# Interchangeable 32 mm spindle for a wood spindle moulder

## Who needs it and why
Joinery shops run moulding cutters with the standard 32 mm bore. They need a spindle that lifts out of the machine as a unit and lets them set a cutter at many heights.

## Use
- Cutters up to 80 mm across and 10 to 100 mm high.
- A 40 mm high cutter can be set over at least 75 mm of height, in steps of 10 mm or less. The machine's handwheel does the fine setting.
- An 80 mm cutter can cut 12 mm deep, with stock passing above or below it.
- Cutters are changed on the machine, shaft locked, with the 41 mm spanner kept there. Hand tightening is about 80 N m.

## Loads and duty
- Motor 5.6 kW; 3,000 to 10,000 rpm; either direction, with braking.
- Side force of the cut: 500 N.
- Wood dust, resin and damp workshops.

## Fit to the machine
- Main shaft nose: mouth 35 mm across, 7 mm deep, chamfered 1 mm; two opposite notches 12.2 mm wide, 5.5 mm deep.
- Below the mouth: 7:24 cone from 31.75 mm, running into a 21.6 mm bore.
- M12 drawbar, reaching 24 mm into the spindle, pull about 6 kN.
- These socket sizes have not been gauged on a main shaft.
- The machine also has a retainer nut of unknown seat. Do not rely on it.

## Targets
- No more than 200 mm above the nose, to clear the hood.
- Complete mass 3 kg or less.
- Run-out where the cutter sits: 0.03 mm or less.
- Bare spindle balanced to G2.5 at 10,000 rpm.

## Making
- 1,000 a year, in batches, by a precision machine shop.
- The volume does not carry forging or press dies.
- The shop has no gauge for the socket.

**Design reasoning**

## What the cut and the motor ask

The torque is highest at the lowest speed: 5,600 W / 314 rad/s = 18 N m. It must pass from the main shaft to the spindle, and from the spindle to a cutter with a plain bore. Braking and reversing send it both ways, so nothing may depend on the direction of rotation.

The 500 N side force matters most when the cutter sits high. Speed sets the other demand: at 10,000 rpm small errors of centring become real forces.

## Setting the height without losing the centre

One choice is a thread along the whole spindle, with a nut on each side of the cutter. It gives stepless height, but the cutter would then centre on narrow thread crests, which wear. I choose a plain ground seat, 32 mm h6, with loose rings above and below the cutter.

The next question is whether the user may leave rings off. A stack that could shrink to 80 mm would need thread from about there upwards, and rings higher up would have no seat. So the stack is always made up to 125 to 131 mm and the thread stays short. The price is that the user must always fill the length.

Eight rings do this: 32, 25, 16, 16, 12, 10, 10 and 6 mm, 127 mm in all. Their sums never leave a gap over 6 mm, which is the width of the clamping window, so a cutter of any height in the brief can be made up. A 40 mm cutter can start anywhere from 0 to 91 mm above the shoulder, with no step over 6 mm.

The rings are 50 mm across. An 80 mm cutter then cuts (80 - 50) / 2 = 15 mm deep.

## A nut that reaches over the seat

A flat-faced nut needs full thread at its lowest place, 127.8 mm above the shoulder with a 2.8 mm washer. The seat would have to stop below 125 mm, and a 6 mm ring on top of a 131 mm stack would have nothing to centre it.

So the nut has a recess, 32.5 mm across and 12 mm deep, that passes over the seat's end. The seat runs to 134 mm, with its last millimetre chamfered, and carries every ring at every stack height. Full thread starts at 137 mm. The nut's own thread starts 13.25 mm up, at 141.05 mm on the lowest stack.

A stack that is too short must show itself. With a recess 8 mm deep the nut would meet the thread's run-out just below 125 mm and could feel tight over a loose cutter, with nothing to see. At 12 mm it clamps down to 121 mm. The nut is also high enough to stand 0.8 mm above the arbor's end on a 125 mm stack. From 124 mm down the end stands out of the nut, and by 3 mm before the clamping is lost.

The thread is M30 x 2, so rings and cutters slide over it. The fine pitch keeps the run-out to 3 mm. The nut is 41 mm across flats for the spanner and 37 mm high, and about 15 mm of its thread is engaged on the highest stack.

## Driving a plain-bored cutter

Friction at the clamped faces drives the cutter. At 80 N m and a friction of 0.13, the clamping force is 80 / (0.00032 + 0.00215 + 0.0024) = about 16 kN, where the terms in metres are pitch, thread friction and face friction. With oil, at 0.10, it is about 21 kN.

The weakest drive is the shoulder face, at a mean radius of 17.8 mm: 0.13 x 16,000 N x 0.0178 m = 37 N m, twice the motor's torque from that face alone. The shoulder's contact ring, 33 to 38 mm across, has 277 mm², so the oiled case presses on it with 21,000 / 277 = 76 MPa.

## Keeping a slip away from the nut

If a cutter does slip in braking, it drags the rings round and could loosen the nut. A second nut locked against the first needs two spanners, and a dragging ring still tries to turn the pair. I put a keyed washer under the nut instead. Two tabs run in two opposite slots along the thread and into the seat, 5 mm wide with floors 12 mm from the axis.

At 18 N m each tab carries 18,000 / (2 x 14.4) = 625 N on about 7 mm² of slot wall, or 90 MPa, and 190 MPa if they took the nut's 38 N m of face friction in tightening. This works in both directions, so an ordinary right-hand thread will do.

## Holding in the main shaft

The cone is the only axial stop. It runs 34 mm from the 31.75 mm gauge line to the middle of a relief groove, followed by a 21.5 mm tail in the 21.6 mm bore. The lugs clear the notch floors by 1.5 mm. The 4 mm radius under the flange comes closest to the nose, at about 0.9 mm.

The drawbar's 6 kN gives the cone 0.13 x 6,000 x 13.4 / (0.144 + 0.129) = 38,000 N mm, or 38 N m. That covers 18 N m, but a dirty or oily cone could slip. Two lugs 12 mm wide therefore stand 4 mm deep in the notches. If they took all the torque, each would carry 18,000 / (2 x 17.6) = 510 N on about 9 mm², or 57 MPa. Tightening with the shaft locked asks more: 80 N m on the lugs alone is 250 MPa. The main shaft's steel must be known before release, to judge its notches.

The M12 thread runs from 4 to 30 mm deep, past the drawbar's 24 mm reach.

## Stiffness of a tall spindle

With a 10 mm cutter at the top, the force acts 126 mm above the shoulder. The most stressed section is the 30 mm relief at the seat's root, which carries the clamping force as well as the bending: 500 x 124.5 / 2,651 mm³ + 21,000 / 707 mm² = 53 MPa. Of this, 23 MPa reverses each turn; tripled for the notch it is 70 MPa, and 42CrMo4 at 30 HRC endures about 400. Strength is ample, but deflection is less so. Taken as a 32 mm bar held at the gauge line, the spindle gives 500 x 144³ / (3 x 210,000 x 51,500) = 0.05 mm there. A cutter should sit as low as the work allows.

## Steels and machining for 1,000 a year

**Arbor.** It is 42CrMo4, turned from bar tempered to about 30 HRC. The coves that leave the lugs standing, and the slots, are milled in opposite pairs for balance. The outside is induction hardened from the tail to the end of the seat, which also hardens the slot walls where the tabs bear. Seat, shoulder, cone and tail are then ground between centres, so they share one axis. Reliefs at the seat's root, under the lugs and at the end of the cone give the wheel room to run out. A forged blank would save chips, but the volume does not carry its die.

**Rings.** They are C45, turned from thick tube, ground on both faces and blackened. A tilted face would bend the arbor when the nut is tightened, so parallel faces matter more than the outside diameter.

**Washer.** It is spring steel, laser-cut from 3 mm tempered strip and ground flat to 2.8 mm. Laser cutting needs no die.

**Nut.** It is C45 from 41 mm hexagon bar, with recess, thread and bearing face cut in one chucking so that the face is square to the thread.

No parts are bought in. The drawbar and retainer nut belong to the machine.

## Putting it together

Wash and oil the pieces, and check the bare arbor's run-out between centres, seat against cone. Slide the rings on from the threaded end, then the washer with its tabs in the slots, then the nut, recess down. Tighten, check run-out again, then slacken for packing. In the machine the cone must be wiped clean and dry.

## Check against the brief

- **Cutters 10 to 100 mm high, 32 mm bore:** met.
- **Height range and steps for a 40 mm cutter:** met, 91 mm and 6 mm at most.
- **12 mm depth of cut:** met, 15 mm at the rings, the widest pieces beside the cutter.
- **One 41 mm spanner:** met; whether the main shaft's notches bear its 80 N m stays open until their steel is known.
- **18 N m, either direction:** met by calculation; the friction values are to be tested.
- **500 N side force:** met for strength, 70 MPa reversing against about 400, with a 10 mm cutter at the top and the nut tight. Whether 6 kN keeps the cone seated against 72 N m must be worked out, and the pull raised if not.
- **10,000 rpm:** not shown; the bending resonance has to be calculated with the main shaft and its bearings.
- **200 mm above the nose:** met, 182 mm to the nut's top on the highest stack.
- **3 kg:** met, about 2.7 kg.
- **Run-out 0.03 mm and balance G2.5:** to be tested on each arbor.
- **Dust, resin and damp:** missed in part; the arbor's ground faces are bare steel and rust unless they are cleaned and oiled. The instructions call for this on the seat and shoulder at every cutter change, and on the cone and tail too when the spindle is put away, with the cone wiped dry before it goes back. This stays open: the buyer must agree to that upkeep, or the faces need plating.
- **Fit in the socket:** to be tested. A main shaft must be measured before release, and a cone gauge made to it for the shop.

These weak spots stay open:

- The rings have up to 0.066 mm of play (F7 on h6). If all eight sit off to one side, 1.15 kg x 0.000033 m x (1,047 rad/s)² = 42 N of unbalance, so the G2.5 test speaks for the bare arbor only. If the buyer can't take that, the bores need a closer fit.
- A stack under 121 mm may feel tight without clamping, and a loose cutter can maim. The arbor's end then stands more than 3 mm out of the nut, but the user must look. The instructions say to add a ring whenever the end stands out, and not to start the machine until it lies below the nut's top. A stack over 131 mm leaves the nut less thread, and only the depth of the arbor's end inside the nut shows it. A device that bars both is still to be designed.
- How the machine's retainer nut meets the flange is unknown, and no load is assigned to it. Its seat must be measured, and the flange altered if they clash.

design.py (build123d, millimetres) builds the pieces and their assembly, and ends with product, the parts list, where each made piece names the folder of its shop programs. Its other words: bodies: what moves as one, the first standing still; joints: a tree, each at 0 in the pose drawn; after: joints that move first; holds_by: the pair that keeps a setting, or hand, or load; stops: copies that meet at the end of a range; order: each copy with the way it comes from, and how far; show: about six seconds of the product at work; stands: false if it is held, hung or bolted down; mounted: what a wall, door or bench holds; comes_out: pulls right out; spins: how it spins; part_of: the larger machine; yearly: how many are made in a year; spec: the ratings, loads, sizes and flows of such a product.

FILE: design.py
"""Interchangeable 32 mm spindle for a wood spindle moulder: arbor, spacers, keyed washer and nut."""
from math import radians, sqrt, tan

from build123d import *


# Arbor, cutter side. Its z = 0 is the shoulder that the spacers bear on.
CLAMP_MIN, CLAMP_MAX = 125, 131  # height of cutter and spacers together
SEAT_D = 32  # h6, for cutters with the standard 32 mm bore
SEAT_L, SEAT_CHAMFER = CLAMP_MAX + 3, 1  # it ends inside the nut, so it centres every spacer and the washer
TOP_Z = 164  # stands out of the nut when the stack is too short
THREAD_D, PITCH, THREAD_CHAMFER = 30, 2, 1.5  # ISO M30 x 2, right hand
THREAD_END_Z = SEAT_L + 1.5 * PITCH  # below this it runs out, which leaves the slots their walls
GROOVE_R = 1.5  # of the tail groove and the seat's relief
RELIEF_W, SEAT_RELIEF_D = 3.5, 30  # run-out for the wheel
SLOT_W, SLOT_DEPTH = 5, 3  # two, opposite, square to the lugs
SLOT_END_Z = CLAMP_MIN - 6  # past the washer's place where the nut runs out of thread
ROOT_R = 1  # in the slots and beside the lugs
CENTRE_D, CENTRE_MOUTH, CENTRE_ANGLE = 3.15, 5.3, 60  # centre hole, with the plain cone of DIN 332 form A but a smaller mouth
CENTRE_DEPTH = 5

# Arbor, machine side. The shank is the moulder's own: shorter in the cone and thicker in the tail than a standard one.
FLANGE_D, FLANGE_L, SHOULDER_D, BEVEL_L = 40, 9.5, 38, 3
LUG_D, LUG_W, LUG_L = 39.6, 12, 5.5  # two drive lugs, for the notches in the main shaft
COVE_D, COVE_R = 32.5, 4
GAUGE_D, TAPER = 31.75, 7 / 24
NECK_L, TAPER_L = 3, 34  # the taper ends in the middle of the tail groove
NECK_RELIEF_D, NECK_RELIEF_R = 31, 0.6  # run-out for the wheel under the lugs
TAIL_D, TAIL_L, TAIL_CHAMFER, TAIL_GROOVE_D = 21.5, 21, 0.8, 20
COUNTERBORE_D, COUNTERBORE_DEPTH, COUNTERBORE_MOUTH = 13, 4, 14
DRAWBAR_D, DRAWBAR_PITCH = 12, 1.75
DRAWBAR_DEPTH, TAP_DRILL_D, TAP_DRILL_DEPTH, DRILL_POINT = 30, 10.2, 36, 118

LUG_Z = -FLANGE_L - LUG_L
GAUGE_Z = LUG_Z - NECK_L
TAIL_Z = GAUGE_Z - TAPER_L
BOTTOM_Z = TAIL_Z - TAIL_L
TAPER_END_D = GAUGE_D - TAPER * TAPER_L
SLOT_FLOOR = THREAD_D / 2 - SLOT_DEPTH

# The socket in the main shaft. Its nose rises past the gauge line and takes the lugs; only the cone bottoms
NOSE_Z = LUG_Z + 4  # the lugs stand this deep in their notches
NOSE_BORE, NOSE_CHAMFER, SOCKET_PLAY = 35, 1, 0.1

# Spacers
STACK = [32, 25, 16, 12, 10, 10, 6, 16]  # heights, from the shoulder to the washer
SPACER_D, SPACER_CHAMFER = 50, 0.7
SPACER_BORE, BORE_CHAMFER = SEAT_D + 0.04, 0.5  # F7, a slide fit on the standard seat

# Keyed washer
WASHER_D, WASHER_T = 45, 2.8  # ground flat from 3 mm tempered strip
WASHER_PLAY = 0.25  # on the seat and in the slots
WASHER_BORE = SEAT_D + WASHER_PLAY
TAB_W, TAB_L = SLOT_W - WASHER_PLAY, SEAT_D / 2 - SLOT_FLOOR  # one tab in each slot
TAB_R = ROOT_R  # of its tip, and of the notches beside it that clear the slot's edges
NOTCH_X = TAB_W / 2 + TAB_R
NOTCH_Y = sqrt((WASHER_BORE / 2) ** 2 - NOTCH_X ** 2)
WASHER_Z = sum(STACK)

# Nut
NUT_AF, NUT_H, NUT_FACE_D, NUT_CHAMFER_ANGLE = 41, 37, 40, 30  # its top hides the arbor's end from CLAMP_MIN up
NUT_MOUTH_CHAMFER = 0.5
RECESS_D, RECESS_DEPTH = SEAT_D + 0.5, 12  # passes over the end of the seat, and still clamps 4 below CLAMP_MIN
NUT_THREAD_Z = RECESS_DEPTH + (RECESS_D - THREAD_D) / 2
NUT_Z = WASHER_Z + WASHER_T

ARBOR_ROLL, NUT_ROLL = -62, 30


def cone_length(d, angle):
    """Length of a cone of that diameter and included angle."""
    return d / 2 / tan(radians(angle / 2))


def drilled(d, depth):
    """What a twist drill takes out below z = 0."""
    with BuildPart() as hole:
        with BuildSketch(Plane.XZ):
            Polygon((0, 0), (0, -depth - cone_length(d, DRILL_POINT)), (d / 2, -depth), (d / 2, 0), align=None)
        revolve(axis=Axis.Z)
    return hole.part


def cove():
    """What is milled from one side of the flange to leave the lugs standing."""
    with BuildPart() as cut:
        with BuildSketch(Plane.XZ):
            with Locations((COVE_D / 2, -FLANGE_L)):
                RectangleRounded(3 * COVE_R, LUG_L + 2 * COVE_R, COVE_R, align=(Align.MIN, Align.MAX))
        revolve(axis=Axis.Z)
        split(bisect_by=Plane.ZX.offset(LUG_W / 2))
        fillet(cut.faces().filter_by(Axis.Y).edges(), ROOT_R)
    return cut.part


def slot():
    """One keyway along the thread, for a tab of the washer."""
    with BuildPart() as cut:
        with BuildSketch(Plane.ZX.offset(SLOT_FLOOR)):
            SlotCenterPoint((TOP_Z, 0), (SLOT_END_Z, 0), SLOT_W)
        extrude(amount=2 * SLOT_DEPTH)
        fillet(cut.edges().group_by(Axis.Y)[0], ROOT_R)
    return cut.part


def make_arbor():
    milled = [cove(), slot()]
    centre_hole = drilled(CENTRE_D, CENTRE_DEPTH)
    drawbar_holes = [drilled(TAP_DRILL_D, TAP_DRILL_DEPTH), drilled(COUNTERBORE_D, COUNTERBORE_DEPTH)]
    with BuildPart() as arbor:
        with BuildSketch(Plane.XZ):
            Polygon(
                (0, BOTTOM_Z), (TAIL_D / 2 - TAIL_CHAMFER, BOTTOM_Z),
                (TAIL_D / 2, BOTTOM_Z + TAIL_CHAMFER), (TAIL_D / 2, TAIL_Z),  # tail
                (TAPER_END_D / 2, TAIL_Z), (GAUGE_D / 2, GAUGE_Z),  # taper
                (GAUGE_D / 2, LUG_Z - NECK_RELIEF_R), (NECK_RELIEF_D / 2 + NECK_RELIEF_R, LUG_Z),  # neck
                (LUG_D / 2, LUG_Z), (LUG_D / 2, -FLANGE_L),  # collar for the lugs
                (FLANGE_D / 2, -FLANGE_L), (FLANGE_D / 2, -BEVEL_L),  # flange
                (SHOULDER_D / 2, 0), (SEAT_RELIEF_D / 2 + GROOVE_R, 0),  # shoulder
                (SEAT_D / 2, GROOVE_R), (SEAT_D / 2, SEAT_L - SEAT_CHAMFER),  # seat
                (THREAD_D / 2, SEAT_L), (THREAD_D / 2, TOP_Z - THREAD_CHAMFER),  # thread
                (THREAD_D / 2 - THREAD_CHAMFER, TOP_Z), (0, TOP_Z), align=None)
            with Locations((SEAT_RELIEF_D / 2, 0)):
                RectangleRounded(RELIEF_W, RELIEF_W, GROOVE_R, align=Align.MIN, mode=Mode.SUBTRACT)
            with Locations((NECK_RELIEF_D / 2 + NECK_RELIEF_R, LUG_Z - NECK_RELIEF_R)):
                Circle(NECK_RELIEF_R, mode=Mode.SUBTRACT)
            with Locations((TAIL_GROOVE_D / 2 + GROOVE_R, TAIL_Z)):
                Circle(GROOVE_R, mode=Mode.SUBTRACT)
        revolve(axis=Axis.Z)
        with PolarLocations(0, 2):
            add(milled, mode=Mode.SUBTRACT)
        with Locations((0, 0, TOP_Z)):
            CounterSinkHole(CENTRE_D / 2, CENTRE_MOUTH / 2, CENTRE_DEPTH, CENTRE_ANGLE)
            add(centre_hole, mode=Mode.SUBTRACT)
        with Locations(Location((0, 0, BOTTOM_Z), (180, 0, 0))):
            CounterSinkHole(COUNTERBORE_D / 2, COUNTERBORE_MOUTH / 2, COUNTERBORE_DEPTH, CENTRE_ANGLE)
            Hole(DRAWBAR_D / 2, DRAWBAR_DEPTH)
            add(drawbar_holes, mode=Mode.SUBTRACT)
    return arbor.part


def make_spacer(height):
    with BuildPart() as spacer:
        with BuildSketch():
            Circle(SPACER_D / 2)
            Circle(SPACER_BORE / 2, mode=Mode.SUBTRACT)
        extrude(amount=height)
        chamfer(spacer.edges().filter_by(GeomType.CIRCLE).group_by(SortBy.RADIUS)[-1], SPACER_CHAMFER)
        chamfer(spacer.edges().filter_by(GeomType.CIRCLE).group_by(SortBy.RADIUS)[0], BORE_CHAMFER)
    return spacer.part


def make_keyed_washer():
    with BuildPart() as washer:
        with BuildSketch():
            Circle(WASHER_D / 2)
            Circle(WASHER_BORE / 2, mode=Mode.SUBTRACT)
            with PolarLocations(WASHER_BORE / 2, 2, start_angle=90):
                RectangleRounded(2 * TAB_L, TAB_W, TAB_R)
            with GridLocations(2 * NOTCH_X, 2 * NOTCH_Y, 2, 2):
                Circle(TAB_R, mode=Mode.SUBTRACT)
        extrude(amount=WASHER_T)
    return washer.part


def make_nut():
    apex = NUT_FACE_D / 2 + NUT_H / 2 / tan(radians(NUT_CHAMFER_ANGLE))
    with BuildPart() as nut:
        with BuildSketch():
            RegularPolygon(NUT_AF / 2, 6, major_radius=False)
        extrude(amount=NUT_H)
        with BuildSketch(Plane.XZ):  # turned chamfers take off the corners
            Polygon((0, 0), (NUT_FACE_D / 2, 0), (apex, NUT_H / 2), (NUT_FACE_D / 2, NUT_H), (0, NUT_H), align=None)
        revolve(axis=Axis.Z, mode=Mode.INTERSECT)
        Hole(THREAD_D / 2)
        with BuildSketch(Plane.XZ):  # the recess, whose floor leads into the thread
            Polygon((0, 0), (RECESS_D / 2, 0), (RECESS_D / 2, RECESS_DEPTH), (THREAD_D / 2, NUT_THREAD_Z), (0, NUT_THREAD_Z), align=None)
        revolve(axis=Axis.Z, mode=Mode.SUBTRACT)
        chamfer([face.inner_wires()[0].edge() for face in nut.faces().filter_by(Axis.Z)], NUT_MOUTH_CHAMFER)
    return nut.part


def on_axis(z, roll=0):
    """The place z beyond the shoulder."""
    return Location((-z, 0, SPACER_D / 2), (0, -90, roll))


def stacked(height):
    """The places of the spacers of one height."""
    return [on_axis(sum(STACK[:i])) for i, h in enumerate(STACK) if h == height]


if __name__ == "__main__":
    assembly = Compound(children=[
        on_axis(0, ARBOR_ROLL) * make_arbor(),  # Arbor-1
        *[place * make_spacer(32) for place in stacked(32)],  # Spacer 32
        *[place * make_spacer(25) for place in stacked(25)],  # Spacer 25
        *[place * make_spacer(16) for place in stacked(16)],  # Spacer 16
        *[place * make_spacer(12) for place in stacked(12)],  # Spacer 12
        *[place * make_spacer(10) for place in stacked(10)],  # Spacer 10
        *[place * make_spacer(6) for place in stacked(6)],  # Spacer 6
        on_axis(WASHER_Z, ARBOR_ROLL) * make_keyed_washer(),  # Keyed washer-1
        on_axis(NUT_Z, NUT_ROLL) * make_nut(),  # Nut-1
    ])

SPACERS = [f"Spacer {h}-{STACK[:i + 1].count(h)}" for i, h in enumerate(STACK)]
CLAMPED = [*SPACERS, "Keyed washer-1"]
OUTWARD = [-1, 0, 0]
SLID_OFF = {copy: TOP_Z - sum(STACK[:i]) for i, copy in enumerate(CLAMPED)}
SLIDE = {copy: f"{copy}.slide" if copy in SPACERS else copy for copy in CLAMPED}  # loose spacers turn too; the washer is keyed
NUT_OFF = 360 * (TOP_Z - NUT_Z) / PITCH
BLACK_STEEL = {"material": "steel C45", "finish": "blackened steel"}
SOCKET = (f"moulder's own socket: mouth {NOSE_BORE} x {NOSE_Z - GAUGE_Z:g} deep, chamfered {NOSE_CHAMFER}, "
          f"with two notches {LUG_W + 2 * SOCKET_PLAY:g} x {LUG_L} deep; then 7:24 cone from {GAUGE_D}; "
          f"then bore {TAIL_D + SOCKET_PLAY:g} past {NOSE_Z - BOTTOM_Z:g} deep")

product = {
    "name": "Interchangeable 32 mm moulder spindle",
    "yearly": 1000,
    "part_of": "wood spindle moulder",
    "pieces": {
        "Arbor": {"folder": "arbor", "material": "alloy steel 42CrMo4", "finish": "ground steel", "threads": [
            {"male": True, "d": THREAD_D, "pitch": PITCH, "from": [0, 0, TOP_Z], "to": [0, 0, THREAD_END_Z]},
            {"male": False, "d": DRAWBAR_D, "pitch": DRAWBAR_PITCH,
             "from": [0, 0, BOTTOM_Z + COUNTERBORE_DEPTH], "to": [0, 0, BOTTOM_Z + DRAWBAR_DEPTH]}]},
        **{f"Spacer {h}": {"folder": f"spacer_{h}", **BLACK_STEEL} for h in STACK},
        "Keyed washer": {"folder": "keyed_washer", "material": "spring steel", "finish": "blackened steel"},
        "Nut": {"folder": "nut", **BLACK_STEEL, "threads": [
            {"male": False, "d": THREAD_D, "pitch": PITCH, "from": [0, 0, NUT_THREAD_Z], "to": [0, 0, NUT_H]}]},
    },
    "bodies": {"arbor": ["Arbor-1"], "nut": ["Nut-1"], **{copy: [copy] for copy in CLAMPED}},
    "joints": [
        # With a cutter the stack may be a little lower or higher, and nut and washer follow it; 0 is the full set of spacers
        {"name": "nut", "type": "screw", "on": "arbor", "moves": "nut", "at": on_axis(NUT_Z).position,
         "axis": OUTWARD, "pitch": PITCH, "range": [0, NUT_OFF], "comes_out": True, "holds_by": ["Nut-1", "Keyed washer-1"]},
        *[{"name": copy, "type": "turn-slide" if copy in SPACERS else "slide", "on": "arbor", "moves": copy,
           "at": on_axis(TOP_Z - SLID_OFF[copy]).position, "axis": OUTWARD, "range": [0, SLID_OFF[copy]], "comes_out": True,
           "after": {"nut": NUT_OFF, **{SLIDE[above]: SLID_OFF[above] for above in CLAMPED[:i:-1]}}}
          for i, copy in enumerate(CLAMPED)],
    ],
    "stops": [{"joint": "nut", "at": 0, "between": ["Nut-1", "Keyed washer-1"]},
              *[{"joint": SLIDE[copy], "at": 0, "between": [copy, below]} for copy, below in zip(CLAMPED, ["Arbor-1", *SPACERS])]],
    "spins": {"axis": OUTWARD, "at": on_axis(0).position},  # the moulder's shaft turns it by taper and lugs, with 18 N m
    "order": [{"put": ["Arbor-1"]}, *[{"put": [copy], "from": OUTWARD, "travel": TOP_Z + 5} for copy in [*CLAMPED, "Nut-1"]]],
    "show": [{"move": {"nut": NUT_OFF}, "seconds": 1.5},
             {"move": {SLIDE[copy]: 4 * i for i, copy in enumerate(CLAMPED)}, "seconds": 0.8},
             {"move": {SLIDE[copy]: 0 for copy in CLAMPED}, "seconds": 0.7},
             {"move": {"nut": 0}, "seconds": 1.5},
             {"move": {"spin": 1440}, "seconds": 2, "steady": True}],
    "stands": False,
    "mounted": ["Arbor-1"],  # held upright in the main shaft by its taper and the machine's drawbar
    "spec": {
        "size": [NUT_Z + NUT_H - BOTTOM_Z, SPACER_D, SPACER_D],
        "grams": 2700,
        "rpm": 10000,  # top speed, with cutters to 80 across
        "mates": [["Arbor-1", "saw arbor 32", on_axis(STACK[0]).position, OUTWARD],  # takes moulding cutters of that bore
                  ["Arbor-1", SOCKET, on_axis(NOSE_Z).position, OUTWARD],
                  ["Arbor-1", "M12"]],
        "loads": [{"on": SPACERS[2], "newtons": 500, "way": [0, 1, 0]},  # the cut's side force, which acts on a cutter in this place
                  {"joint": "nut", "newton_metres": 80}],  # tightening by spanner
    },
}
